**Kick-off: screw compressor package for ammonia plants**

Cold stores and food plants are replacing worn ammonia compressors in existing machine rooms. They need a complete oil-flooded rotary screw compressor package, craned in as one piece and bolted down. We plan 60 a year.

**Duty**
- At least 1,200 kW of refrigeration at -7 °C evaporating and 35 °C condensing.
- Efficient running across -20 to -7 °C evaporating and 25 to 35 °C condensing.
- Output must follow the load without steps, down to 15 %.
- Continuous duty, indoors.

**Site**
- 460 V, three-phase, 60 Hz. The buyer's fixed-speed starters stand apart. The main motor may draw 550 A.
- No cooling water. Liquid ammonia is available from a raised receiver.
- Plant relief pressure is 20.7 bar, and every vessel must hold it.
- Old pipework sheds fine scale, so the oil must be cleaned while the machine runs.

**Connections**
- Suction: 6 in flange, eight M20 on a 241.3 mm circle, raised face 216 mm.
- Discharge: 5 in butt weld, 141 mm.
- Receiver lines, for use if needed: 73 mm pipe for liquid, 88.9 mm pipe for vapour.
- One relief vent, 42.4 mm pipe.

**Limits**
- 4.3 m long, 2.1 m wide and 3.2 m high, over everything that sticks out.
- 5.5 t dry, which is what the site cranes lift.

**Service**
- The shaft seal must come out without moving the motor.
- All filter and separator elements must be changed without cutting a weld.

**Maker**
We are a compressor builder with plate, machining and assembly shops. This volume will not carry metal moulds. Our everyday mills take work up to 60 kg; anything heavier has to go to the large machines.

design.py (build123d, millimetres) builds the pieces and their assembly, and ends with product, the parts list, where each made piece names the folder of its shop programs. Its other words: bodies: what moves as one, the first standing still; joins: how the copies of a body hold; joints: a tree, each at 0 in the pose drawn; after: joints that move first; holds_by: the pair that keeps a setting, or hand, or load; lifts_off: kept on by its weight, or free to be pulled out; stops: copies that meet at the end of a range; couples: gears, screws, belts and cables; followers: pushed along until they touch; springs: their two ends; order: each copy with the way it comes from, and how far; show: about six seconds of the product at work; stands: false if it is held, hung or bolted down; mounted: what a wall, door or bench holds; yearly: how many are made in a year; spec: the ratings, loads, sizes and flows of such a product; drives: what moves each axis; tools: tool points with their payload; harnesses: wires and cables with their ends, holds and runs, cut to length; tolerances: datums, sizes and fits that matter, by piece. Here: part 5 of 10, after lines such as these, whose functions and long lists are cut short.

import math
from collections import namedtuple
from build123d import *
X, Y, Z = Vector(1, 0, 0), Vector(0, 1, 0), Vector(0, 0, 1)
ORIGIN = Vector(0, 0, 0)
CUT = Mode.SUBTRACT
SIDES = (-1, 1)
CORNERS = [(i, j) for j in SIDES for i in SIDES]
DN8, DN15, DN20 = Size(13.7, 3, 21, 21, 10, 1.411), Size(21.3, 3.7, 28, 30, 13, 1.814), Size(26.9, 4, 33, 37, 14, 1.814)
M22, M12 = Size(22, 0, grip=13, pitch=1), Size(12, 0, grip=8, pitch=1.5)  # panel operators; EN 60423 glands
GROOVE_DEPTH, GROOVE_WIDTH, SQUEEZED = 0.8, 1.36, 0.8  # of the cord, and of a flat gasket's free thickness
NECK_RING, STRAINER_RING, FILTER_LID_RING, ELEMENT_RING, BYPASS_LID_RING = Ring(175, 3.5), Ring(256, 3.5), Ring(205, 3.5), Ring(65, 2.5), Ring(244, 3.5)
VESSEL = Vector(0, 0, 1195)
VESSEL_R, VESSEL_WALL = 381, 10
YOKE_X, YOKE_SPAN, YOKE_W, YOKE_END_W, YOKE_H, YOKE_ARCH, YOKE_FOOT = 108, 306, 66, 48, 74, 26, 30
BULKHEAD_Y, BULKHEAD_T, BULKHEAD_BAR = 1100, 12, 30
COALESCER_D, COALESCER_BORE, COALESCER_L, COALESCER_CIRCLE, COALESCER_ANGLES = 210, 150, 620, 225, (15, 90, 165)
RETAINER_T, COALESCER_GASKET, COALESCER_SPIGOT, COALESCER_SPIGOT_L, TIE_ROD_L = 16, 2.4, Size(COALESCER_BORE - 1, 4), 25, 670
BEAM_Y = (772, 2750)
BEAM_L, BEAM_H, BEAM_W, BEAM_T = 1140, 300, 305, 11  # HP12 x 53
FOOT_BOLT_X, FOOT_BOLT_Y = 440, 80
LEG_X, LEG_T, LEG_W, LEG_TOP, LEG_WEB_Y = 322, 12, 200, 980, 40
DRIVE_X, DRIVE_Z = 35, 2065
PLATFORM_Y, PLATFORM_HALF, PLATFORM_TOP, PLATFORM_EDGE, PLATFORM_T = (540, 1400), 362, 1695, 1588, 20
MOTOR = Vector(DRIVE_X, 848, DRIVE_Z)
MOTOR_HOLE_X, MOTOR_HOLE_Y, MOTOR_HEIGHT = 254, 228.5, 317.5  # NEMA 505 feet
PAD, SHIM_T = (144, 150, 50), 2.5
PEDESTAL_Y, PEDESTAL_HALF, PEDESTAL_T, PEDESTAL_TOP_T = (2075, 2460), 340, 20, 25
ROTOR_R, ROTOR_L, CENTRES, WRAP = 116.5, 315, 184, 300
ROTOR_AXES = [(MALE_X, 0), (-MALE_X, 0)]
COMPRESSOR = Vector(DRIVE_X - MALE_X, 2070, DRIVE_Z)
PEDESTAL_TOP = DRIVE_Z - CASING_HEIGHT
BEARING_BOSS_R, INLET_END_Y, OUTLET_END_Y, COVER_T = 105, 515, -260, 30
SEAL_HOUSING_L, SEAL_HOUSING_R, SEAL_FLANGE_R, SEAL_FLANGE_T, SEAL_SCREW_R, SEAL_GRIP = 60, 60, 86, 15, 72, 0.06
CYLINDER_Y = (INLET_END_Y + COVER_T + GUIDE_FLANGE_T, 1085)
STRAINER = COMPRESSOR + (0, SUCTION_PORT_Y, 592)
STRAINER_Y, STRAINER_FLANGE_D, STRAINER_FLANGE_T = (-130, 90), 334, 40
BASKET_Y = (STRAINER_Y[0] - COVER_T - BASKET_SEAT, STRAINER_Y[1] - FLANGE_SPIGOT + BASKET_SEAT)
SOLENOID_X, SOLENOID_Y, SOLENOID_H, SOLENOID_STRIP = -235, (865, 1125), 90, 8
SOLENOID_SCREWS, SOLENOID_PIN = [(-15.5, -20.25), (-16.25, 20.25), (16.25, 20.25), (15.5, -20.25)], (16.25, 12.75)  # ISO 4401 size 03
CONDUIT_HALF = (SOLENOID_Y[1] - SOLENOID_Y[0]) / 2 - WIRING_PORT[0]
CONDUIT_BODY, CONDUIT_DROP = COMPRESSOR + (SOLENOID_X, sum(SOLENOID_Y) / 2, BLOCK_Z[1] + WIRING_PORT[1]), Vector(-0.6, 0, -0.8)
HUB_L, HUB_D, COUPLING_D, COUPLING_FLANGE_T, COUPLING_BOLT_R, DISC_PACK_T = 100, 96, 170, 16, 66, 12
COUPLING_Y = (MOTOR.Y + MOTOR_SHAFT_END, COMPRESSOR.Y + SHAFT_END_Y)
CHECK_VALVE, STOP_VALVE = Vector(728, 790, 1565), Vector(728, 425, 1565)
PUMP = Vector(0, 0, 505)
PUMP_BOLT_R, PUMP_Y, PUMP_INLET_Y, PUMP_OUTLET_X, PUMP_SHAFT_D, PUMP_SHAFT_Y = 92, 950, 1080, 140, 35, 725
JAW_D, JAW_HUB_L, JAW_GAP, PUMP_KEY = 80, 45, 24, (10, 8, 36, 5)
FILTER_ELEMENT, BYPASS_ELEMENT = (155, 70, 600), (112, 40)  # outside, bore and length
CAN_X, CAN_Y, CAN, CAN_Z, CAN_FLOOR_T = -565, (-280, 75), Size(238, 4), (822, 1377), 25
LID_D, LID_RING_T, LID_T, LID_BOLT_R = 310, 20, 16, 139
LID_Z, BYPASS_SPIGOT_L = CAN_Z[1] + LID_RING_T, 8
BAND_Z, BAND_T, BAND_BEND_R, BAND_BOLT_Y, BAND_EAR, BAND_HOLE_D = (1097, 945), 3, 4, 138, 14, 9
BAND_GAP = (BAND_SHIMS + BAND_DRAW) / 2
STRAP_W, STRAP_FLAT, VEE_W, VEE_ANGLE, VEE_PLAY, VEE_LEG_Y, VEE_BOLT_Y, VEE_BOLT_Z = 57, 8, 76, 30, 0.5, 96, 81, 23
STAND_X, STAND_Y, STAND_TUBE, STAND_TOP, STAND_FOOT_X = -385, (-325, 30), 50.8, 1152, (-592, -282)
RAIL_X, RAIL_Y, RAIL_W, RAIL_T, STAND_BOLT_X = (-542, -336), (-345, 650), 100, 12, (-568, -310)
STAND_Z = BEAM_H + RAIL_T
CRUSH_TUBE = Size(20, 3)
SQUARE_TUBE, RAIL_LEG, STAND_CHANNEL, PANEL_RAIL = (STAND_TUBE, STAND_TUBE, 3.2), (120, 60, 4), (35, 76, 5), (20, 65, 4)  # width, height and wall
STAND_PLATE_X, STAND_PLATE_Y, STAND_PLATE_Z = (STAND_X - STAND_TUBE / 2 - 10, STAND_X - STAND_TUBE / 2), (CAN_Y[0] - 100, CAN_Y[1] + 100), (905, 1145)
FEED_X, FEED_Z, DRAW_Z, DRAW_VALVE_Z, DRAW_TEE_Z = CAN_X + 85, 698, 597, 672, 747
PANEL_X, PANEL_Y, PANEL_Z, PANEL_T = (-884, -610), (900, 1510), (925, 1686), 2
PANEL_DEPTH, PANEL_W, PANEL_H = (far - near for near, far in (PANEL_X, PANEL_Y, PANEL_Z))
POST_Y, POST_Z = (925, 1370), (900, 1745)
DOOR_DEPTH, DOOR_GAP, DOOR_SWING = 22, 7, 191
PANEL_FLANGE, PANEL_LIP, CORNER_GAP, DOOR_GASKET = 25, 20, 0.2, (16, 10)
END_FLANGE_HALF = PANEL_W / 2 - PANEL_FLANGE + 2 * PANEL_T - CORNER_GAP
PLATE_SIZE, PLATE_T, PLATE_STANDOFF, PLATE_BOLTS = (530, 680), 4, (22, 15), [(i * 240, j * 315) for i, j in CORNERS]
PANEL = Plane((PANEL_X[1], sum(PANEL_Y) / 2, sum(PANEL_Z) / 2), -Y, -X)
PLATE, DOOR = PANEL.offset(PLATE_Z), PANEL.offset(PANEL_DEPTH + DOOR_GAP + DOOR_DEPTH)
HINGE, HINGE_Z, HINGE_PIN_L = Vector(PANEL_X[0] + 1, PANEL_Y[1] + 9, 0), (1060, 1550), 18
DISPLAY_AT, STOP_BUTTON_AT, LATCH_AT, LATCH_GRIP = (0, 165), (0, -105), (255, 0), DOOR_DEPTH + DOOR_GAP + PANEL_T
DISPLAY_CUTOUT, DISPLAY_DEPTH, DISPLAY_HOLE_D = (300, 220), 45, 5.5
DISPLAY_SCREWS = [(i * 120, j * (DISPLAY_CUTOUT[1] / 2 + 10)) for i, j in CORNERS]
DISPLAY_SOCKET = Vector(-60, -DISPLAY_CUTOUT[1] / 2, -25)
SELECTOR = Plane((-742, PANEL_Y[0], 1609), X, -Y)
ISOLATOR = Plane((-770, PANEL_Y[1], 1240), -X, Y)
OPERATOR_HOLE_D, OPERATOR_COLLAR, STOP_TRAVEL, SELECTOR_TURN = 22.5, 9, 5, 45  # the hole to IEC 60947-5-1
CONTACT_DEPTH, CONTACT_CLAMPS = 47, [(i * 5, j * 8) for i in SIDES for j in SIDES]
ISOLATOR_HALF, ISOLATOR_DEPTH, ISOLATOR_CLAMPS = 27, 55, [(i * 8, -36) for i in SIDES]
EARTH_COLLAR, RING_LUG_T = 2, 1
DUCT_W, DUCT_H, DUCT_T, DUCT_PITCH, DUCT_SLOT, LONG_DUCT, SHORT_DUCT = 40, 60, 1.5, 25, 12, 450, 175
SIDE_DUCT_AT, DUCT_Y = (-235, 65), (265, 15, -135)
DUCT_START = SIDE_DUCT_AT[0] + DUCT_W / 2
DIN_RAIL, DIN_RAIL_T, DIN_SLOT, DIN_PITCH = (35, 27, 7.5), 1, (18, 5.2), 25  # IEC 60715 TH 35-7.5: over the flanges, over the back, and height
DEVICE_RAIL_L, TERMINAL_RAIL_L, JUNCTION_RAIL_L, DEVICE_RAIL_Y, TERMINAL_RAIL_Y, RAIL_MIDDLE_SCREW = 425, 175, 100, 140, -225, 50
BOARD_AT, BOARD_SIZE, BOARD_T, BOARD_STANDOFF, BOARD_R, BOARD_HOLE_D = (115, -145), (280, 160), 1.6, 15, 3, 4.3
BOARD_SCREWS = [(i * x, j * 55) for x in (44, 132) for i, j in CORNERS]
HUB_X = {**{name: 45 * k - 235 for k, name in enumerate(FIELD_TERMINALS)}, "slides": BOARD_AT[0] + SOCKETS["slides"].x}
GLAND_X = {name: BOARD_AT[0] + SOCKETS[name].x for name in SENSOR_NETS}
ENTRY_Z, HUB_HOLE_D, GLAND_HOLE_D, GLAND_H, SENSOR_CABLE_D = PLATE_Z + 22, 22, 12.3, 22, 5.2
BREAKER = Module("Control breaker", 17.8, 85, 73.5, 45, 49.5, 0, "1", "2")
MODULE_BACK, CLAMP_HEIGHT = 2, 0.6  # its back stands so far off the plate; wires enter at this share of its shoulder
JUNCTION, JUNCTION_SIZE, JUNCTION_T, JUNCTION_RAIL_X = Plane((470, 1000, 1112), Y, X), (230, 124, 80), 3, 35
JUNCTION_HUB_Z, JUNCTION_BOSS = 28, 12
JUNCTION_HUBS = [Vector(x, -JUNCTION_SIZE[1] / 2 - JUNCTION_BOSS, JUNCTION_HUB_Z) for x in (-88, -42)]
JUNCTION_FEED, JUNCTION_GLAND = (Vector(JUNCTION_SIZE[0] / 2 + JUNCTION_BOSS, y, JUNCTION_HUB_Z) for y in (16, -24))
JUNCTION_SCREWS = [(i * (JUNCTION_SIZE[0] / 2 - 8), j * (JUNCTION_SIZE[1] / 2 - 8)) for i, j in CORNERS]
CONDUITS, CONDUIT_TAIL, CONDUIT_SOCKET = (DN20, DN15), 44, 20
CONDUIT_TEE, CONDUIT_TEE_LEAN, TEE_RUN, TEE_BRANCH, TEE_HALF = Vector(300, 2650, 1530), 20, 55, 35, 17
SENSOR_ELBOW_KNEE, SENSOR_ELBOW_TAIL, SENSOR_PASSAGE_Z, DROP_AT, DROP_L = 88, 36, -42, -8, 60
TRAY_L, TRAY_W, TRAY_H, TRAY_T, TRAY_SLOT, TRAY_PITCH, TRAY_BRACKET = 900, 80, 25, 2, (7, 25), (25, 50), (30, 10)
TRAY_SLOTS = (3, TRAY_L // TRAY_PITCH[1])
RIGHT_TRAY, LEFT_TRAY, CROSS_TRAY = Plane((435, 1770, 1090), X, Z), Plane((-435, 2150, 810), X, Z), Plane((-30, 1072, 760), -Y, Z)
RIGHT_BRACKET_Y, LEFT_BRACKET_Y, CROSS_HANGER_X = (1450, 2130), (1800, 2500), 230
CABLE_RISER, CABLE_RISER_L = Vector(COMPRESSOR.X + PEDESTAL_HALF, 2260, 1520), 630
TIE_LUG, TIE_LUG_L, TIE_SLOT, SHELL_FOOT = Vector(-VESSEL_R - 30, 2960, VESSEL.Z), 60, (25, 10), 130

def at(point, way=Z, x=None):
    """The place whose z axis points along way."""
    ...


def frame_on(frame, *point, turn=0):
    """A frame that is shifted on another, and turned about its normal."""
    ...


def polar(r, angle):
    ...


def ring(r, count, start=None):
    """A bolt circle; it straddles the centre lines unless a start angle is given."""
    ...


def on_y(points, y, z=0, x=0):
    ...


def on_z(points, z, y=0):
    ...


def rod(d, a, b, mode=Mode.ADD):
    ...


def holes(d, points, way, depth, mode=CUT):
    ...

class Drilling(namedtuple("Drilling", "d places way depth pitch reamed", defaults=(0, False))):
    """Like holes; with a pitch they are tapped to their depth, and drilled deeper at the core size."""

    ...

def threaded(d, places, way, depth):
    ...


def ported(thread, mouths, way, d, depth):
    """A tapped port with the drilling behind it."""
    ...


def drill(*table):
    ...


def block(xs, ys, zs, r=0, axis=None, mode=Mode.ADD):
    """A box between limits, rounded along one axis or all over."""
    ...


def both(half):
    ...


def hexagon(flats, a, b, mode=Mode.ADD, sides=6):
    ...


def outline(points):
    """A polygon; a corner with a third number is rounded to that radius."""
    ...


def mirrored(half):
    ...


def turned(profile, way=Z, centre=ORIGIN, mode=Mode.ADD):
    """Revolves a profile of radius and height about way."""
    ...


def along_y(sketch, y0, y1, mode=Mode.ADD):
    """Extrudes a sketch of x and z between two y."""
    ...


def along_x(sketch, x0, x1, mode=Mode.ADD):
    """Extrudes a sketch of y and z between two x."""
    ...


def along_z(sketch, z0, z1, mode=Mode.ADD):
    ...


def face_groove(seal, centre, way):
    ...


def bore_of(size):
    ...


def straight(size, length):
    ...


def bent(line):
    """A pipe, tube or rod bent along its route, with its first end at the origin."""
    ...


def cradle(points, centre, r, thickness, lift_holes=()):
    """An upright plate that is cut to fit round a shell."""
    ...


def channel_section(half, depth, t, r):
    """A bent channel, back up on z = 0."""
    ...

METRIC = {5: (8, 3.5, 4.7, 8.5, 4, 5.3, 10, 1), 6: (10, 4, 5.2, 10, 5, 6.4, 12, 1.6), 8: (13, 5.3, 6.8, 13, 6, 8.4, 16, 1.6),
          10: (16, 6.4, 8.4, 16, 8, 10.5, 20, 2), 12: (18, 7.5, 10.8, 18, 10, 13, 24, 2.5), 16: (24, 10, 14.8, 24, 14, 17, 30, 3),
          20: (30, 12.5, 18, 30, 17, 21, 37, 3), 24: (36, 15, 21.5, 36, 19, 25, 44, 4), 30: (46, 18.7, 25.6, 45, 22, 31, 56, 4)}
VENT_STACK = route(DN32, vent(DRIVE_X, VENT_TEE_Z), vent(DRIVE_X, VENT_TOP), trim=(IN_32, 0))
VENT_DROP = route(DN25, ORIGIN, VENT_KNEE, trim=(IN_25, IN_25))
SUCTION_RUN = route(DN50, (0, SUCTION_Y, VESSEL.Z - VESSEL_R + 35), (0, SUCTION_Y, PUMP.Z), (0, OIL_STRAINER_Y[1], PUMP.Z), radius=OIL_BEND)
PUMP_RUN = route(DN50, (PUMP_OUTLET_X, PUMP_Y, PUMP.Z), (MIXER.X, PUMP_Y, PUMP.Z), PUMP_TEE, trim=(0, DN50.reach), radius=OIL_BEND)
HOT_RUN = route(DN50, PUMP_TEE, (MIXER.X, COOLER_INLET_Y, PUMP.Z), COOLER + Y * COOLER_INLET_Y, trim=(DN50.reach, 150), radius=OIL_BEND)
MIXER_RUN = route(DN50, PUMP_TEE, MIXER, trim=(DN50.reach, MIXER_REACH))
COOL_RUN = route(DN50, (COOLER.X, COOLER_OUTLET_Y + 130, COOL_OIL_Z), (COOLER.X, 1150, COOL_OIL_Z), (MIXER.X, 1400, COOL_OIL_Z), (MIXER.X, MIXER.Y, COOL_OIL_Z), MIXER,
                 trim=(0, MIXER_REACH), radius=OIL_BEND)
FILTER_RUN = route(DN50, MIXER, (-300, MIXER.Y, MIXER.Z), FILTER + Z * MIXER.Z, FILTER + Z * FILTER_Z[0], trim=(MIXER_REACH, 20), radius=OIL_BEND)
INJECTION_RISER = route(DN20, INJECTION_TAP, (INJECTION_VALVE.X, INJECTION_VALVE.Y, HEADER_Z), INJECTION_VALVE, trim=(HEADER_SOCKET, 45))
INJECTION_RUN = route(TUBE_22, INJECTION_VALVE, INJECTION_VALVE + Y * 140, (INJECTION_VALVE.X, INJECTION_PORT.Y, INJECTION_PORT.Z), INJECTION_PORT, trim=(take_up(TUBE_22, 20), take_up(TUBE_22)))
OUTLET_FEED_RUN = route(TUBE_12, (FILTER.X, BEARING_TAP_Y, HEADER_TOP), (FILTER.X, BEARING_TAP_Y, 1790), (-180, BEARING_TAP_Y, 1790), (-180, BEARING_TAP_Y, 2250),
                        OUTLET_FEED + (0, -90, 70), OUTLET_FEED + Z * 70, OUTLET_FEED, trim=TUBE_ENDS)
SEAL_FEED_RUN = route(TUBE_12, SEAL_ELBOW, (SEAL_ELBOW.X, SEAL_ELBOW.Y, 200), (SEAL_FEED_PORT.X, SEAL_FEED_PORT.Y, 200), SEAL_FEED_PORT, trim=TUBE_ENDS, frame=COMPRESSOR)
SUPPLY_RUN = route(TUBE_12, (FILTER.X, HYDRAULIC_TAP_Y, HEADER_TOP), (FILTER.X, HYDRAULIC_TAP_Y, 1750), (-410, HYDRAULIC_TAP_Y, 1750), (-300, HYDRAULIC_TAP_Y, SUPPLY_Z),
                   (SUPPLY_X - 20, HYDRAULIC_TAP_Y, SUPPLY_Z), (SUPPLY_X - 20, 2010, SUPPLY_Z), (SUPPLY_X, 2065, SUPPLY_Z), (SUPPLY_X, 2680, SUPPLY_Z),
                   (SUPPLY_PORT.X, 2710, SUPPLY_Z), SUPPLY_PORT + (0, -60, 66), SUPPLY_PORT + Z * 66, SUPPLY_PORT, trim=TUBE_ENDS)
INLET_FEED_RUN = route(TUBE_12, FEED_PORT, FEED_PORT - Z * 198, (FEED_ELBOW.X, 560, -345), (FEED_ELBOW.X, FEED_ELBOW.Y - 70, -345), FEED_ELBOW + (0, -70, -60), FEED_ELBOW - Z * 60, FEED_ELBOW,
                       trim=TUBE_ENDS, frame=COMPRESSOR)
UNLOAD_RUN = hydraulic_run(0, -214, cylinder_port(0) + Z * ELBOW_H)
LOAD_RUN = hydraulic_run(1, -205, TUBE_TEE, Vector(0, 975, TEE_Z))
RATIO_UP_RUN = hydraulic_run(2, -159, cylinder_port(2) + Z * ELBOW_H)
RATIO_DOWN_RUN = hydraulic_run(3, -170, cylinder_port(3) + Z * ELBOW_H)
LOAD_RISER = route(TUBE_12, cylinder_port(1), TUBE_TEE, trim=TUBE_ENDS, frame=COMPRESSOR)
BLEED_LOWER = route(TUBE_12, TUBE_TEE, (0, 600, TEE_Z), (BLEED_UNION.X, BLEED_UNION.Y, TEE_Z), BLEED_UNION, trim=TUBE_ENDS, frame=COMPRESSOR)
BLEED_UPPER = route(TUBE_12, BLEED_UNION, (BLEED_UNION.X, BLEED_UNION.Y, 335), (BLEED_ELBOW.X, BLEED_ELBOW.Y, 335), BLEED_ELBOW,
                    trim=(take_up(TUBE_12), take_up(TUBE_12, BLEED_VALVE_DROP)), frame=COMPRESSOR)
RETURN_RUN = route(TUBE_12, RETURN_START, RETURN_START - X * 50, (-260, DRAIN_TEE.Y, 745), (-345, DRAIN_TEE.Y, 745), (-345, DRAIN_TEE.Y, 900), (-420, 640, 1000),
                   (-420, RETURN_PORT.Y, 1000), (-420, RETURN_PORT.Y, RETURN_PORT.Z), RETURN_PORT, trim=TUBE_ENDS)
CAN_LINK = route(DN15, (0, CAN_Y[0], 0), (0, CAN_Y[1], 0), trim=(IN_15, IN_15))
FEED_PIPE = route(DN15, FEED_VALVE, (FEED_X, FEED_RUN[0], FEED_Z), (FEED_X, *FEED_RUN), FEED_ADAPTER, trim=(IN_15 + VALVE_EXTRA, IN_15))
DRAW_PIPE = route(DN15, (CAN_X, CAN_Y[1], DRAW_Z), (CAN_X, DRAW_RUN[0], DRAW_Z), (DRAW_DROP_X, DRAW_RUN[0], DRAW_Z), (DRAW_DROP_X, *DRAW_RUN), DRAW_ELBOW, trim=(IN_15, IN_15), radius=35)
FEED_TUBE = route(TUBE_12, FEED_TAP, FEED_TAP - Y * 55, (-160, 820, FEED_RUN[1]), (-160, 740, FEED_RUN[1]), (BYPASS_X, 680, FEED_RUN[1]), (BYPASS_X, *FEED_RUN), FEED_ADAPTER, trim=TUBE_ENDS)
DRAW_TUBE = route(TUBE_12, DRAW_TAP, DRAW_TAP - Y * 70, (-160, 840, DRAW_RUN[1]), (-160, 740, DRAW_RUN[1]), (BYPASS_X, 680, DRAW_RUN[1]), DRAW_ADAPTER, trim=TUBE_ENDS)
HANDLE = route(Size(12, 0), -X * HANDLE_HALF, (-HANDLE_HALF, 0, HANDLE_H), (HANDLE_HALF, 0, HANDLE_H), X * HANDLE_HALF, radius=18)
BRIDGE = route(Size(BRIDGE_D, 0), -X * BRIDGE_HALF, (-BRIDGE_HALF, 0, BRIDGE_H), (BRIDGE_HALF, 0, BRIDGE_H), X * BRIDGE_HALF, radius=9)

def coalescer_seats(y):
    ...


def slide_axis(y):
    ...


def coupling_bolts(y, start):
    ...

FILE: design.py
def make_solenoid_lid():
    with BuildPart() as lid:
        block(both(20), both(40), (SOLENOID_H, SOLENOID_H + 5), 6, Axis.Z)
        holes(9.5, on_z(SOLENOID_SCREWS, SOLENOID_H), Z, 5)
    return lid.part

def make_conduit_body():
    with BuildPart() as body:
        rod(26, *both(Y * CONDUIT_HALF))
        rod(DN15.d, *both(Y * (CONDUIT_HALF + DN15.grip)))
        for y in (36, 54):
            hexagon(34, Y * y, Y * (y + 12), sides=8)
        block((-22, 16), (-60, 30), both(19), 17, Axis.X)
        block((-25, -22), (-62, 32), both(21), 19, Axis.X)
        mouth = Y * DROP_AT + CONDUIT_DROP * DROP_L
        rod(26, Y * DROP_AT, mouth - CONDUIT_DROP * 10)
        hexagon(32, mouth - CONDUIT_DROP * 17, mouth, sides=8)
        block((-22, 13), (-57, 27), both(16), 14, Axis.X, CUT)
        rod(15, *both(Y * (CONDUIT_HALF + DN15.grip)), CUT)
        conduit_socket(DN15, Y * DROP_AT, mouth)
    return body.part


def make_sensor_conduit_elbow():
    with BuildPart() as elbow:
        turned([(0, -DN15.grip), (DN15.d / 2, -DN15.grip), (DN15.d / 2, 1), (15, 2), (15, 50), (12, 54), (12, 72), (16, 76), (16, 104, 8), (0, 104)])
        hexagon(42, Z * 16, Z * 34)
        knee = Z * SENSOR_ELBOW_KNEE
        rod(26, knee, knee + Y * SENSOR_ELBOW_TAIL)
        rod(15, Z * -DN15.grip, knee + Z * 8, CUT)
        conduit_socket(DN15, knee, knee + Y * SENSOR_ELBOW_TAIL)
    return elbow.part


# Bypass filters

def stand_rail_holes():
    return [threaded(12, [(STAND_BOLT_X[0] - RAIL_X[0], y, -RAIL_T / 2) for y in STAND_Y], Z, RAIL_T)]


def make_stand_rail():
    with BuildPart() as rail:
        block(both(RAIL_W / 2), RAIL_Y, both(RAIL_T / 2))
        drill(*stand_rail_holes())
    return rail.part


def make_rail_tie():
    with BuildPart() as tie:
        block((RAIL_X[0] - 10, RAIL_X[1] + 10), (0, 60), (-RAIL_T, 0))
    return tie.part


def box_tube(section, length):
    w, h, wall = section
    with BuildPart() as tube:
        with BuildSketch():
            RectangleRounded(w, h, 2 * wall)
            RectangleRounded(w - 2 * wall, h - 2 * wall, wall, mode=CUT)
        extrude(amount=length)
    return tube.part


def make_rail_leg():
    return box_tube(RAIL_LEG, BEAM_H - RAIL_T)


def stand_foot_holes():
    return [Drilling(13.5, [(-STAND_TUBE / 2, 0, x - STAND_FOOT_X[0]) for x in STAND_BOLT_X], X, STAND_TUBE)]


def make_stand_foot():
    with BuildPart() as foot:
        add(box_tube(SQUARE_TUBE, STAND_FOOT_X[1] - STAND_FOOT_X[0]))
        drill(*stand_foot_holes())
    return foot.part


def make_crush_tube():  # it keeps a bolt from crushing the stand's foot
    return straight(CRUSH_TUBE, STAND_TUBE - 2 * SQUARE_TUBE[2])


def make_stand_spine():
    return box_tube(SQUARE_TUBE, STAND_Y[1] - STAND_Y[0] - STAND_TUBE)


def make_stand_post():
    return box_tube(SQUARE_TUBE, STAND_TOP - STAND_Z - STAND_TUBE)


def band_feet(x):
    return [Vector(x, y + i * VEE_BOLT_Y, z + j * VEE_BOLT_Z) for y in CAN_Y for z in BAND_Z for i, j in CORNERS]


def stand_plate_holes():
    return [Drilling(BAND_HOLE_D, band_feet(0), X, STAND_PLATE_X[1] - STAND_PLATE_X[0])]


def make_stand_plate():
    with BuildPart() as plate:
        block((0, STAND_PLATE_X[1] - STAND_PLATE_X[0]), STAND_PLATE_Y, STAND_PLATE_Z)
        drill(*stand_plate_holes())
    return plate.part


def rolled_channel(section, length):
    w, h, t = section
    with BuildPart() as channel:
        along_y(outline([(0, 0), (w, 0), (w, t), (t, t), (t, h - t), (w, h - t), (w, h), (0, h)]), 0, length)
    return channel.part


def make_stand_channel():  # C3 x 4.1
    return rolled_channel(STAND_CHANNEL, 440)


def make_bypass_can():
    return straight(CAN, CAN_Z[1] - CAN_Z[0])


def bypass_spigot(face, way):
    """It centres an end of the element."""
    r = BYPASS_ELEMENT[1] / 2 - 0.1
    return [(radius, face + way * z) for radius, z in ((r, 0), (r, BYPASS_SPIGOT_L - 3), (r - 2, BYPASS_SPIGOT_L), (0, BYPASS_SPIGOT_L))]


def bypass_floor_profile():
    return [(0, 0), (CAN.d / 2, 0, 18), (CAN.d / 2, CAN_FLOOR_T), *bypass_spigot(CAN_FLOOR_T, 1)]


def bypass_floor_holes():
    return [*ported(DN15, [ORIGIN], Z, 14, CAN_FLOOR_T + BYPASS_SPIGOT_L), Drilling(DN15.d, [X * (FEED_X - CAN_X)], Z, CAN_FLOOR_T, DN15.pitch)]


def make_bypass_floor():
    with BuildPart() as floor:
        turned(bypass_floor_profile())
        drill(*bypass_floor_holes())
    return floor.part


def bypass_ring_holes():
    return [threaded(12, on_z(ring(LID_BOLT_R, 8), LID_RING_T), -Z, LID_RING_T)]


def make_bypass_ring():
    with BuildPart() as flange:
        r, bore, t = LID_D / 2, bore_of(CAN) / 2, LID_RING_T
        turned([(bore, 0), (r, 0), (r, t - 1.5), (r - 1.5, t), (bore, t)])
        face_groove(BYPASS_LID_RING, Z * t, -Z)
        drill(*bypass_ring_holes())
    return flange.part


def bypass_lid_holes():
    return [Drilling(13.5, on_z(ring(LID_BOLT_R, 8), LID_T), -Z, LID_T)]


def make_bypass_lid():
    with BuildPart() as lid:
        r, t = LID_D / 2, LID_T
        turned([*bypass_spigot(0, -1)[::-1], (r, 0), (r, t - 1.5), (r - 1.5, t), (0, t)])
        drill(*bypass_lid_holes())
    return lid.part


def make_lid_handle():
    return bent(HANDLE)


def make_can_link():
    return bent(CAN_LINK)


def strap_folds():
    """From the tip of an ear: straight lengths, and bends by their angle to the left and their inner radius."""
    reach = CAN.d / 2 + BAND_T + BAND_BEND_R
    angle = math.acos((BAND_GAP + BAND_T + BAND_BEND_R) / math.hypot(reach, STRAP_FLAT)) - math.atan2(STRAP_FLAT, reach)
    root = reach * math.sin(angle) + STRAP_FLAT * math.cos(angle)
    ear = [BAND_BOLT_Y + BAND_EAR - root, (math.degrees(angle), BAND_BEND_R), STRAP_FLAT]
    return [*ear, (-2 * math.degrees(angle), CAN.d / 2), *ear[::-1]]


def bracket_folds():
    """Ear, cheek, flank and leg on each side of the back; the can lies in the vee of the flanks."""
    (run, rise), half = polar(1, VEE_ANGLE), BAND_T / 2
    square, slant = BAND_BEND_R + half, (BAND_BEND_R + half) * (1 - run) / rise
    cheek_y, leg_y = CAN.d / 2 + VEE_PLAY + half, VEE_LEG_Y + half
    cheek_x, leg_x = ((CAN.d / 2 + half - y * run) / rise for y in (cheek_y, leg_y))
    side = [BAND_BOLT_Y + BAND_EAR - cheek_y - square, (-90, BAND_BEND_R),
            cheek_x - BAND_GAP - half - square - slant, (VEE_ANGLE, BAND_BEND_R),
            (leg_x - cheek_x) / run - 2 * slant, (-VEE_ANGLE, BAND_BEND_R),
            STAND_PLATE_X[0] - CAN_X - half - leg_x - slant - square, (90, BAND_BEND_R)]
    return [*side, 2 * (leg_y - square), *side[::-1]]


def band_start(side):
    """The tip of a band's first ear, beside the gap."""
    return Vector(side * (BAND_GAP + BAND_T / 2), -BAND_BOLT_Y - BAND_EAR)


def band(side, folds, width):
    with BuildSketch() as section:
        with BuildLine():
            point, way = band_start(side), Y
            for step in folds:
                edge = JernArc(point, way, step[1] + BAND_T / 2, step[0]) if isinstance(step, tuple) else Line(point, point + way * step)
                point, way = edge @ 1, edge % 1
        trace(line_width=BAND_T)
    along_z(section.sketch, *both(width / 2))
    holes(BAND_HOLE_D, both(Y * BAND_BOLT_Y), X * side, BAND_GAP + BAND_T)


def make_band_strap():  # as it lies snug on the can: it is tight after 0.6 of the draw, and the shims stop the ears from being bent over
    with BuildPart() as strap:
        band(-1, strap_folds(), STRAP_W)
    return strap.part


def make_band_bracket():
    with BuildPart() as bracket:
        band(1, bracket_folds(), VEE_W)
        holes(BAND_HOLE_D, [(STAND_PLATE_X[0] - CAN_X, i * VEE_BOLT_Y, j * VEE_BOLT_Z) for i, j in CORNERS], -X, BAND_T)
    return bracket.part


# Control panel

def make_panel_post():
    return box_tube(SQUARE_TUBE, POST_Z[1] - POST_Z[0])


def make_panel_bracket():
    x = PANEL_X[1] + STAND_TUBE
    return cradle([(x, 1080), (-340, 1080), (-340, 1310), (x, 1310)], (0, VESSEL.Z), VESSEL_R, LEG_T)


def make_panel_rail():
    return rolled_channel(PANEL_RAIL, 700)


def panel_rim(half):
    """Corners of a wall's return flange and of the lip that presses on the door's gasket."""
    t, front, lip = PANEL_T, PANEL_DEPTH, half - PANEL_FLANGE
    return [(half, front, 2 * t), (lip + t, front, t), (lip + t, front + PANEL_LIP), (lip, front + PANEL_LIP), (lip, front - t, 2 * t), (half - t, front - t, t)]


def lip_notches():
    """The lips stop short of the corners, which are welded up."""
    t = PANEL_T
    for i, j in CORNERS:
        x, y = i * (PANEL_W / 2 - PANEL_FLANGE), j * (PANEL_H / 2 - PANEL_FLANGE)
        yield (x, x + i * 2 * t), (y, y + j * 2 * t), (PANEL_DEPTH - t, PANEL_DEPTH + PANEL_LIP)


def make_panel_box():
    with BuildPart() as box:
        t, half = PANEL_T, PANEL_W / 2
        along_y(outline(mirrored([(half, 0, 2 * t), *panel_rim(half), (half - t, t, t)])), *both(PANEL_H / 2))
        for xs, (y, _), zs in lip_notches():
            block(xs, (y, math.copysign(PANEL_H / 2, y)), zs, mode=CUT)
        for switch, way in ((SELECTOR, -X), (ISOLATOR, X)):
            holes(OPERATOR_HOLE_D, [PANEL.to_local_coords(switch.origin)], way, t)
    return box.part


def end_wall():
    """It lies between the box's walls, at their foot."""
    t, half, inner = PANEL_T, PANEL_H / 2, PANEL_T + CORNER_GAP
    block(both(PANEL_W / 2 - inner), (-half, t - half), (inner, PANEL_DEPTH - inner), t, Axis.Y)
    block(both(END_FLANGE_HALF + t), (-half, t - half), (PANEL_DEPTH - 3 * t, PANEL_DEPTH), mode=CUT)
    along_x(outline([(-y, *rest) for y, *rest in [(half, inner), *panel_rim(half), (half - t, inner)]]), *both(END_FLANGE_HALF))
    for notch in lip_notches():
        block(*notch, mode=CUT)


def make_panel_roof():
    with BuildPart() as roof:
        end_wall()
    return roof.part


def floor_entries(xs):
    return [Vector(x, -PANEL_H / 2, ENTRY_Z) for x in xs.values()]


def make_panel_floor():
    with BuildPart() as floor:
        end_wall()
        holes(HUB_HOLE_D, floor_entries(HUB_X), Y, PANEL_T)
        holes(GLAND_HOLE_D, floor_entries(GLAND_X), Y, PANEL_T)
    return floor.part


def door_cutouts():
    with BuildSketch() as cutouts:
        with Locations(DISPLAY_AT):
            RectangleRounded(*DISPLAY_CUTOUT, PANEL_T)
            with Locations(DISPLAY_SCREWS):
                Circle(DISPLAY_HOLE_D / 2)
        with Locations(STOP_BUTTON_AT, LATCH_AT):
            Circle(OPERATOR_HOLE_D / 2)
    return cutouts.sketch


def make_panel_door():
    with BuildPart() as door:
        t, w, h = PANEL_T, PANEL_W / 2, PANEL_H / 2
        along_y(channel_section(w, DOOR_DEPTH, t, t), *both(h - 2 * t))
        along_x(channel_section(h, DOOR_DEPTH, t, t), *both(w - 2 * t))
        for i in SIDES:  # beyond the bends the flanges reach out to each other, for the corner welds
            block((i * w, i * (w - t)), both(h - t - CORNER_GAP), (-DOOR_DEPTH, -2 * t))
            block(both(w - t - CORNER_GAP), (i * h, i * (h - t)), (-DOOR_DEPTH, -2 * t))
        along_z(door_cutouts(), -t, 0, CUT)
    return door.part


def door_gasket_edges():
    """Width, height and corner radius, outside and inside."""
    w, h = (side - 2 * PANEL_FLANGE + PANEL_T for side in (PANEL_W, PANEL_H))
    return [(w + i * DOOR_GASKET[0], h + i * DOOR_GASKET[0], r) for i, r in ((1, 8), (-1, 5))]


def make_door_gasket():
    with BuildPart() as gasket:  # drawn free; the lip sinks 3 into it
        outer, inner = door_gasket_edges()
        with BuildSketch():
            RectangleRounded(*outer)
            RectangleRounded(*inner, mode=CUT)
        extrude(amount=DOOR_GASKET[1])
    return gasket.part


def make_hinge_half(pin):
    with BuildPart() as half:
        way = -1 if pin else 1
        rod(14, ORIGIN, Z * way * 40)
        block((0, -way * 20), (-9, -4), (0, way * 40))
        rod(8, ORIGIN, Z * HINGE_PIN_L) if pin else rod(8.2, ORIGIN, Z * (HINGE_PIN_L + 2), CUT)
    return half.part


def make_display():
    with BuildPart() as display:
        w, h = (size / 2 for size in DISPLAY_CUTOUT)
        block(both(w + 20), both(h + 20), (0, 12), 6, Axis.Z)
        block(both(w - 0.5), both(h - 0.5), (-DISPLAY_DEPTH, 0), PANEL_T, Axis.Z)
        block(both(w - 20), (10, h - 10), (11, 12), mode=CUT)
        with Locations((0, -55, 12)), GridLocations(32, 28, 8, 3):
            Box(24, 20, 2)
        with Locations(DISPLAY_SOCKET):
            Box(17, 14, 12, mode=CUT)
        holes(5, on_z(DISPLAY_SCREWS, 0), Z, 10)
    return display.part


def operator_collar():
    """The barrel and bezel of a 22 mm operator."""
    turned([(0, -M22.grip), (M22.d / 2, -M22.grip), (M22.d / 2, 0), (18, 0), (18, OPERATOR_COLLAR, 1.5), (8.1, OPERATOR_COLLAR), (8.1, -STOP_TRAVEL), (0, -STOP_TRAVEL)])


def operator_knob(d, height, grip):
    with BuildPart() as knob:
        turned([(0, -STOP_TRAVEL), (8, -STOP_TRAVEL), (8, OPERATOR_COLLAR + 0.2), (d / 2, OPERATOR_COLLAR + 0.2), (d / 2, height, 4), (0, height)])
        block(both(4), both(grip), (OPERATOR_COLLAR + 1, height + 10), 2)
    return knob.part


def make_stop_collar():
    with BuildPart() as collar:
        operator_collar()
        turned([(M22.d / 2, 0), (30, 0), (30, 1), (M22.d / 2, 1)])
    return collar.part


def make_stop_button():
    with BuildPart() as button:
        turned([(0, 0), (8, 0), (8, 20), (20, 20), (20, 36, 8), (0, 36)])
    return button.part


def make_selector_collar():
    with BuildPart() as collar:
        operator_collar()
        block(both(28), (12, 34), (0, 1.5))
    return collar.part


def make_selector_knob():
    return operator_knob(30, 26, 17)


def make_contact_block():
    with BuildPart() as contacts:
        block(both(15), both(15), (-20, -M22.grip), 2, Axis.Z)
        block(both(10), both(19), (-CONTACT_DEPTH, -20))
        holes(3.5, on_z(CONTACT_CLAMPS, -CONTACT_DEPTH), Z, 8)
    return contacts.part


def make_isolator_collar():
    with BuildPart() as collar:
        block(both(33), both(33), (0, 4), 5, Axis.Z)
        Hole(M22.d / 2)
        operator_collar()
        block((-33, -29), both(8), (4, 30), 1.5, Axis.Y)
        holes(8, [(-33, 0, 22)], X, 4)  # for a padlock
    return collar.part


def make_isolator_knob():
    return operator_knob(44, 20, 27)


def make_isolator():
    with BuildPart() as switch:
        block(both(18), both(ISOLATOR_HALF), (-ISOLATOR_DEPTH, -M22.grip), 2)
        for j in SIDES:
            holes(6, [(x, j * ISOLATOR_HALF, z) for x, z in ISOLATOR_CLAMPS], Y * -j, 8)
    return switch.part


def make_latch_housing():
    with BuildPart() as housing:
        turned([(6.1, -20), (M22.d / 2, -20), (M22.d / 2, 0), (15, 0), (14, 5), (6.1, 5)])
    return housing.part


def make_latch_spindle():
    with BuildPart() as spindle:
        rod(12, Z * -LATCH_GRIP, Z * 8)
        hexagon(8, Z * -LATCH_GRIP, Z * -(LATCH_GRIP + 2.8), sides=4)
        block(both(4), both(20), (5.2, 24), 2)
        rod(18, Z * 5.2, Z * 24)
        block(both(1), both(3.5), (14, 24), mode=CUT)  # the key's slot
        holes(5, [Z * -(LATCH_GRIP + 3)], Z, 14)
    return spindle.part


def make_latch_cam():
    with BuildPart() as cam:
        face, back = -LATCH_GRIP, -LATCH_GRIP - 3
        block((-10, 16), both(9), (back, face), 4, Axis.Z)
        along_x(outline(mirrored([(4, face), (15, face - 5), (15, back - 5), (4, back)])), 12, 36)  # its ramps draw the door onto the gasket
        hexagon(8, Z * -LATCH_GRIP, Z * -(LATCH_GRIP + 3), CUT, 4)
    return cam.part


def make_earth_stud():
    with BuildPart() as stud:
        turned([(0, 0), (7, 0), (7, EARTH_COLLAR), (3, EARTH_COLLAR), (3, 14), (0, 14)])
    return stud.part


def make_earth_nut():
    with BuildPart() as nut:
        turned([(0, 0), (7.1, 0), (7.1, 1.1), (4.5, 2.2), (0, 2.2)])
        hexagon(METRIC[6][0], ORIGIN, Z * 6)
        Hole(3)
    return nut.part


def make_tie_mount():
    with BuildPart() as mount:
        block(both(14), both(14), (0, 2), 3, Axis.Z)
        block(both(5), both(6), (2, 6.5))
        block(both(5), both(3), (2, 4.5), mode=CUT)
    return mount.part


# Mounting plate and its gear

def pitched(length, pitch):
    """The middles of the slots of a duct or rail."""
    return [pitch * (k + 0.5) - length / 2 for k in range(length // pitch)]


def duct_screws(length):
    return [*both(length / 2 - DUCT_PITCH), *([0] if length == LONG_DUCT else [])]


Duct = namedtuple("Duct", "copy frame length")
SIDE_DUCT = Duct("Side duct-1", frame_on(PLATE, *SIDE_DUCT_AT, turn=90), LONG_DUCT)
TOP_DUCT, MIDDLE_DUCT, LOW_DUCT = (Duct(copy, frame_on(PLATE, DUCT_START + length / 2, y), length)
                                   for copy, length, y in zip(("Long duct-1", "Long duct-2", "Short duct-1"), (LONG_DUCT, LONG_DUCT, SHORT_DUCT), DUCT_Y))
DEVICE_RAIL, TERMINAL_RAIL = frame_on(PLATE, DUCT_START + LONG_DUCT / 2, DEVICE_RAIL_Y), frame_on(PLATE, DUCT_START + SHORT_DUCT / 2, TERMINAL_RAIL_Y)
JUNCTION_RAIL = frame_on(JUNCTION, JUNCTION_RAIL_X, 0, 3 * JUNCTION_T, turn=90)
BOARD = frame_on(PLATE, *BOARD_AT, BOARD_STANDOFF)
DUCT_SCREWS = [frame_on(duct.frame, x, 0, DUCT_T) for duct in (SIDE_DUCT, TOP_DUCT, MIDDLE_DUCT, LOW_DUCT) for x in duct_screws(duct.length)]
RAIL_SCREWS = [frame_on(rail, x, 0, DIN_RAIL_T) for rail, length, *more in ((DEVICE_RAIL, DEVICE_RAIL_L, RAIL_MIDDLE_SCREW), (TERMINAL_RAIL, TERMINAL_RAIL_L))
               for x in (*both((length - DIN_PITCH) / 2), *more)]
JUNCTION_RAIL_SCREWS = [frame_on(JUNCTION_RAIL, x, 0, DIN_RAIL_T) for x in both(JUNCTION_RAIL_L / 2 - 10)]
BOARD_POSTS = [frame_on(BOARD, *p, -BOARD_STANDOFF) for p in BOARD_SCREWS]


def mounting_plate_holes():
    places = [PLATE.to_local_coords(screw.origin) for screw in DUCT_SCREWS + RAIL_SCREWS + BOARD_POSTS]
    return [threaded(4, [Vector(p.X, p.Y) for p in places], -Z, PLATE_T)]


def make_mounting_plate():
    with BuildPart() as plate:
        with BuildSketch():
            RectangleRounded(*PLATE_SIZE, 5)
            with Locations(PLATE_BOLTS):
                Circle(5, mode=CUT)
        extrude(amount=-PLATE_T)
        drill(*mounting_plate_holes())
    return plate.part


def standoff_thread():
    return threaded(8, [ORIGIN], -Z, PLATE_STANDOFF[1])


def make_plate_standoff():
    with BuildPart() as standoff:
        rod(PLATE_STANDOFF[0], ORIGIN, Z * -PLATE_STANDOFF[1])
        drill(standoff_thread())
    return standoff.part


def make_plate_bolt():
    with BuildPart() as bolt:
        turned([(0, -16), (4, -16), (4, 0), (9, 0), (9, 1.2), (6, 2.5), (0, 2.5)])
        hexagon(METRIC[8][0], ORIGIN, Z * 8.1)
    return bolt.part


def make_duct(length, windows=()):
    with BuildPart() as duct:
        w, top, t = DUCT_W / 2, DUCT_H - DUCT_T, DUCT_T
        wall = [(w, 0), (w, top - 10), (w - 2.1, top - 6), (w - 2.1, top - 3), (w - t, top - 2.4), (w - t, top), (w - 3.6, top), (w - 3.6, top - 6.5), (w - t, top - 10.5), (w - t, t)]
        along_x(outline(mirrored(wall)), *both(length / 2))
        with Locations([(x, 0, 10 + DUCT_H / 2) for x in pitched(length, DUCT_PITCH)]):
            Box(DUCT_SLOT, DUCT_W, DUCT_H, mode=CUT)
        for x in windows:  # a finger is broken out where another duct joins
            block((x - DUCT_PITCH / 2, x + DUCT_PITCH / 2), (-w, 0), (10, DUCT_H), mode=CUT)
        holes(4.5, [X * x for x in duct_screws(length)], Z, t)
    return duct.part


def make_duct_cover(length):
    with BuildPart() as cover:
        w, top = DUCT_W / 2, DUCT_H - DUCT_T
        along_x(outline(mirrored([(w, DUCT_H), (w, top - 5.5), (w - 1.4, top - 5.5), (w - 2, top - 4), (w - 2, top - 3.1), (w - 1.4, top - 2.5), (w - 1.4, top)])), *both(length / 2))
    return cover.part


def make_din_rail(length):
    with BuildPart() as rail:
        (flanges, back, height), t = DIN_RAIL, DIN_RAIL_T
        along_x(outline(mirrored([(back / 2, 0), (back / 2, height - t), (flanges / 2, height - t), (flanges / 2, height), (back / 2 - t, height), (back / 2 - t, t)])), *both(length / 2))
        with BuildSketch(), Locations([(x, 0) for x in pitched(length, DIN_PITCH)]):
            SlotOverall(*DIN_SLOT)
        extrude(amount=t, mode=CUT)
    return rail.part


def module_clamps(module, side):
    """Where the wires enter a module, by the marks of its upper or lower clamps."""
    marks = (module.upper if side > 0 else module.lower).split()
    return {mark: Vector(module.pitch * (k - (len(marks) - 1) / 2), side * module.height / 2, CLAMP_HEIGHT * module.shoulder) for k, mark in enumerate(marks)}


def make_module(module):
    with BuildPart() as case:
        h, nose, groove, face = module.height / 2, module.nose / 2, DIN_RAIL[0] / 2 + 0.1, DIN_RAIL[2] - MODULE_BACK
        hook = [(groove, face), (groove, face - 1.2), (groove - 1.6, face - 1.2), (groove - 1.6, 0)]
        along_x(outline(mirrored([*hook, (h, 0), (h, module.shoulder), (nose, module.shoulder), (nose, module.depth)])), *both(module.width / 2))
        mouth = min(8, (module.pitch or module.width) - 1.4)
        for side in SIDES:
            for clamp in module_clamps(module, side).values():
                with Locations(clamp):
                    Box(mouth, 16, 8, mode=CUT)
                holes(mouth, [(clamp.X, side * (h + nose) / 2, module.shoulder)], -Z, 4)
        if module.depth == BREAKER.depth:
            block(both(6), (2, 9), (module.depth, module.depth + 8), 1.5, Axis.X)
    return case.part


def make_board_standoff():
    with BuildPart() as standoff:
        hexagon(7, ORIGIN, Z * BOARD_STANDOFF)
        rod(4, ORIGIN, Z * -8)
        holes(4, [Z * BOARD_STANDOFF], -Z, 8)
    return standoff.part


def make_controller_board():
    with BuildPart() as board:
        with BuildSketch():
            RectangleRounded(*BOARD_SIZE, BOARD_R)
            with Locations(BOARD_SCREWS):
                Circle(BOARD_HOLE_D / 2, mode=CUT)
        extrude(amount=BOARD_T)
    return board.part


# Junction box, conduit fittings and cable trays

def conduit_hubs(mouths):
    for size, mouth in zip(CONDUITS, mouths):
        holes(size.d, [mouth], Z, size.grip + 3)


def junction_entries():
    return [*((size, hub, Y) for size, hub in zip(CONDUITS, JUNCTION_HUBS)), (DN20, JUNCTION_FEED, -X), (M12, JUNCTION_GLAND, -X)]


def junction_rail_holes():
    return [JUNCTION.to_local_coords(screw.origin) - Z * DIN_RAIL_T for screw in JUNCTION_RAIL_SCREWS]


def make_junction_box():
    with BuildPart() as box:
        (w, h, depth), t = JUNCTION_SIZE, JUNCTION_T
        block(both(w / 2), both(h / 2), (0, depth), 2 * t, Axis.Z)
        block(both(w / 2 - t), both(h / 2 - t), (t, depth), t, Axis.Z, CUT)
        holes(14, on_z(JUNCTION_SCREWS, depth), -Z, 20, Mode.ADD)
        holes(6, on_z(JUNCTION_SCREWS, depth), -Z, 14)
        holes(14, junction_rail_holes(), -Z, 2 * t, Mode.ADD)
        holes(4, junction_rail_holes(), -Z, 8)
        for size, mouth, way in junction_entries():
            holes(size.d + 10, [mouth], way, JUNCTION_BOSS + t, Mode.ADD)
            holes(size.d, [mouth], way, JUNCTION_BOSS + t)
    return box.part


def make_junction_lid():
    with BuildPart() as lid:
        with BuildSketch():
            RectangleRounded(*JUNCTION_SIZE[:2], 2 * JUNCTION_T)
            with Locations(JUNCTION_SCREWS):
                Circle(3.3, mode=CUT)
        extrude(amount=JUNCTION_T)
    return lid.part


def make_junction_bracket():
    x, _, z = JUNCTION.origin
    return cradle([(330, z - 45), (x, z - 45), (x, z + 45), (330, z + 45)], (0, VESSEL.Z), VESSEL_R, LEG_T)


def conduit_socket(size, root, mouth):
    """The seat of a flexible conduit, and the way of its wires."""
    rod(size.d, mouth, mouth + (root - mouth).normalized() * CONDUIT_SOCKET, CUT)
    rod(bore_of(size), root, mouth, CUT)


def make_conduit_connector(size, angled=False):
    """A liquid-tight connector; the conduit leaves along z, or along x if it is angled."""
    knee, way = (Z * CONDUIT_TAIL, X) if angled else (ORIGIN, Z)
    with BuildPart() as connector:
        rod(size.d, ORIGIN, Z * -size.grip)
        hexagon(size.band - 3, ORIGIN, Z * 8)
        if angled:
            block(both(13), both(13), (4, CONDUIT_TAIL + 14), 6)
        rod(size.d + 3, knee, knee + way * CONDUIT_TAIL)
        hexagon(size.band - 1, knee + way * (CONDUIT_TAIL - 20), knee + way * (CONDUIT_TAIL - 4))
        conduit_socket(size, knee, knee + way * CONDUIT_TAIL)
        rod(bore_of(size) + 1, Z * -size.grip, knee + Z * 8, CUT)
    return connector.part


def make_gland():
    with BuildPart() as gland:
        turned([(0, -M12.grip), (M12.d / 2, -M12.grip), (M12.d / 2, 17), (7, 17), (7, GLAND_H, 3), (0, GLAND_H)])
        for low, high in ((0, 4), (9, 17)):
            hexagon(15, Z * low, Z * high)
        Hole(SENSOR_CABLE_D / 2)
    return gland.part


TEE_HUBS = [(Y * TEE_RUN, Y), (Y * -TEE_RUN, -Y), (Z * TEE_BRANCH, Z)]


def make_conduit_tee():
    with BuildPart() as tee:
        half, length = TEE_HALF, TEE_RUN - 12
        block(both(half), both(length), both(half + 4), half, Axis.X)
        for mouth, _ in TEE_HUBS:
            rod(DN15.band, ORIGIN, mouth)
        block(both(half - 3), both(length - 3), both(half + 1), half - 3, Axis.X, CUT)
        for mouth, way in TEE_HUBS:
            holes(DN15.d, [mouth], -way, 20)
    return tee.part


def make_tee_bracket():
    x, top = CONDUIT_TEE.X - TEE_HALF, CONDUIT_TEE.Z + TEE_HALF
    return cradle([(x - SHELL_FOOT, VESSEL.Z), (x, VESSEL.Z), (x, top + 5), (x - SHELL_FOOT, top + 5, 5)], (0, VESSEL.Z), VESSEL_R, TRAY_BRACKET[1])


def tray_slots():
    with BuildSketch() as slots, GridLocations(*TRAY_PITCH, *TRAY_SLOTS):
        SlotOverall(*TRAY_SLOT[::-1], rotation=90)
    return slots.sketch


def make_cable_tray():
    with BuildPart() as tray:
        along_y(Rot(0, 0, 180) * channel_section(TRAY_W / 2, TRAY_H, TRAY_T, TRAY_T), *both(TRAY_L / 2))
        along_z(tray_slots(), 0, TRAY_T, CUT)
    return tray.part


def make_right_tray_bracket():
    (x, _, z), (width, t) = RIGHT_TRAY.origin + X * TRAY_W / 2, TRAY_BRACKET
    return cradle([(290, z - SHELL_FOOT), (410, z - width, width), (x, z - width, 5), (x, z), (290, z)], (0, VESSEL.Z), VESSEL_R, t)


def make_left_tray_bracket():
    (tip, _, z), (width, t) = LEFT_TRAY.origin - X * TRAY_W / 2, TRAY_BRACKET
    leg = tip + TRAY_W + 50
    return cradle([(tip, z), (tip, z - width, 5), (leg + width, z - width, width), (leg + SHELL_FOOT, z + SHELL_FOOT), (leg, VESSEL.Z), (leg, z, 10)], (0, VESSEL.Z), VESSEL_R, t)


def make_tray_hanger():
    x, z, (width, t) = CROSS_HANGER_X, CROSS_TRAY.origin.Z + 2 * TRAY_T, TRAY_BRACKET
    return cradle([(x, z), (x + width, z), (x + width, VESSEL.Z), (x + width - SHELL_FOOT, z + 90), (x, z + width, width)], (0, VESSEL.Z), VESSEL_R, t)


def make_cable_riser():
    with BuildPart() as bar:
        block((0, TRAY_BRACKET[1]), both(TRAY_BRACKET[0] / 2), (0, CABLE_RISER_L))
    return bar.part


def make_tie_lug():
    (x, _, z), half, t = TIE_LUG, TIE_LUG_L / 2, TRAY_BRACKET[1]
    with BuildPart() as lug:
        add(cradle([(x, z - half, 10), (x + 70, z - SHELL_FOOT), (x + 70, z + SHELL_FOOT), (x, z + half, 10)], (0, VESSEL.Z), VESSEL_R, t))
        with BuildSketch(Plane.XZ), Locations(((x - VESSEL_R) / 2, z)):
            SlotOverall(*TIE_SLOT, rotation=90)
        extrude(amount=-t, mode=CUT)
    return lug.part


def make_tie_bridge():
    return bent(BRIDGE)


# Pipes and tubes

def make_vent_stack():
    return bent(VENT_STACK)


def make_vent_drop():
    return bent(VENT_DROP)


def make_suction_pipe():
    return bent(SUCTION_RUN)


def make_pump_pipe():
    return bent(PUMP_RUN)


def make_hot_oil_pipe():
    return bent(HOT_RUN)


def make_mixer_pipe():
    return bent(MIXER_RUN)


def make_cool_oil_pipe():
    return bent(COOL_RUN)


def make_filter_pipe():
    return bent(FILTER_RUN)


def make_injection_riser():
    return bent(INJECTION_RISER)


def make_injection_tube():
    return bent(INJECTION_RUN)


def make_outlet_feed_tube():
    return bent(OUTLET_FEED_RUN)

def make_seal_feed_tube():
    return bent(SEAL_FEED_RUN)


def make_supply_tube():
    return bent(SUPPLY_RUN)


def make_inlet_feed_tube():
    return bent(INLET_FEED_RUN)


def make_return_tube():
    return bent(RETURN_RUN)


def make_unload_tube():
    return bent(UNLOAD_RUN)


def make_load_tube():
    return bent(LOAD_RUN)


def make_load_riser():
    return bent(LOAD_RISER)


def make_ratio_up_tube():
    return bent(RATIO_UP_RUN)


def make_ratio_down_tube():
    return bent(RATIO_DOWN_RUN)


def make_bleed_lower_tube():
    return bent(BLEED_LOWER)


def make_bleed_upper_tube():
    return bent(BLEED_UPPER)


def make_feed_pipe():
    return bent(FEED_PIPE)


def make_draw_pipe():
    return bent(DRAW_PIPE)


def make_feed_tube():
    return bent(FEED_TUBE)


def make_draw_tube():
    return bent(DRAW_TUBE)


# Places of repeated pieces

def copies(piece, places):
    return [place * piece for place in places]


def facing(points, way, frame=ORIGIN, x=None):
    return [at(frame + p, way, x) for p in points]


def shifted(points, frame=ORIGIN):
    return [Pos(frame + p) for p in points]


def sunk(seal):
    """From a face to the middle of an O-ring in its groove."""
    return Pos(0, 0, GROOVE_DEPTH * seal.cord / 2)


def in_grooves(seal, faces):
    return [face * sunk(seal) for face in faces]


def on_rotors(y, way=Y):
    return facing(on_y(ROTOR_AXES, y), way, COMPRESSOR, X)


def on_male(y, way=Y):
    return on_rotors(y, way)[0]


def on_slides(y, way=Y):
    return at(COMPRESSOR + slide_axis(y), way, X)


def on_cans(x, z, way=Z, toward=None):
    return facing([(x, y, z) for y in CAN_Y], way, x=toward)


ABOUT_FACE = Rot(0, 0, 180)
LEGS = [Pos(0, y, 0) * Rot(0, 0, turn) for y in BEAM_Y for turn in (0, 180)]
LEG_WEBS = [Pos(0, y + LEG_WEB_Y + shift, 0) * Rot(0, 0, turn) for y in BEAM_Y for turn, shift in ((0, 0), (180, LEG_T))]
FOOT_BOLTS = [Vector(i * FOOT_BOLT_X, y + j * FOOT_BOLT_Y, 0) for y in BEAM_Y for i, j in CORNERS]
YOKES = [VESSEL + X * i * YOKE_X for i in SIDES]
COALESCER_END = BULKHEAD_Y - COALESCER_L - 2 * COALESCER_GASKET
COALESCER_SEATS = facing(coalescer_seats(BULKHEAD_Y), -Y, VESSEL) + facing(coalescer_seats(COALESCER_END), Y, VESSEL)
JACK_LUGS = [Pos(DRIVE_X, MOTOR.Y + j * MOTOR_HOLE_Y, PLATFORM_TOP) * Rot(0, 0, 90 - 90 * i) * Pos(MOTOR_HOLE_X + PAD[0] / 2, 0, 0) for i, j in CORNERS]
PEDESTAL_TOPS = [Pos(COMPRESSOR.X, y, PEDESTAL_TOP - PEDESTAL_TOP_T / 2) * Rot(0, turn, 0) for y in PEDESTAL_Y[:1] for turn in (0, 180)]
SLIDE_FRAME = COMPRESSOR + slide_axis(0)
GUIDE_BLOCKS = [Pos(SLIDE_FRAME), Pos(SLIDE_FRAME + Y * ROTOR_L) * ABOUT_FACE]
GUIDE_Y = INLET_END_Y + COVER_T
CAP_Y = CYLINDER_Y[1] + COVER_T
SEAL_Y = OUTLET_END_Y - COVER_T
SEAL_FACE_Y = SEAL_Y - SEAL_HOUSING_L + 27
STRAINER_BACK = STRAINER + Y * (STRAINER_Y[0] - COVER_T)
BASKET_FOOT, CHECK_SEAT = at(STRAINER + Y * BASKET_Y[0], Y, X), at(STRAINER + Y * BASKET_Y[1], -Y, X)
GUARD_FRAME = Vector(DRIVE_X, 0, DRIVE_Z)
HUBS = [Pos(DRIVE_X, COUPLING_Y[0], DRIVE_Z) * ABOUT_FACE, Pos(DRIVE_X, COUPLING_Y[1], DRIVE_Z)]
HUB_BOLTS = facing(coupling_bolts(COUPLING_FLANGE_T, 90), Y) + facing(coupling_bolts(-DISC_PACK_T - COUPLING_FLANGE_T, 30), -Y)
COUPLING_BOLTS = [hub * bolt for hub in HUBS for bolt in HUB_BOLTS]
JAW_HUBS = [Pos(PUMP + Y * PUMP_SHAFT_Y) * Rot(0, 0, turn) * Pos(0, JAW_GAP / 2, 0) for turn in (180, 0)]
VALVE_FRAME = at(STOP_VALVE, -Y, X)
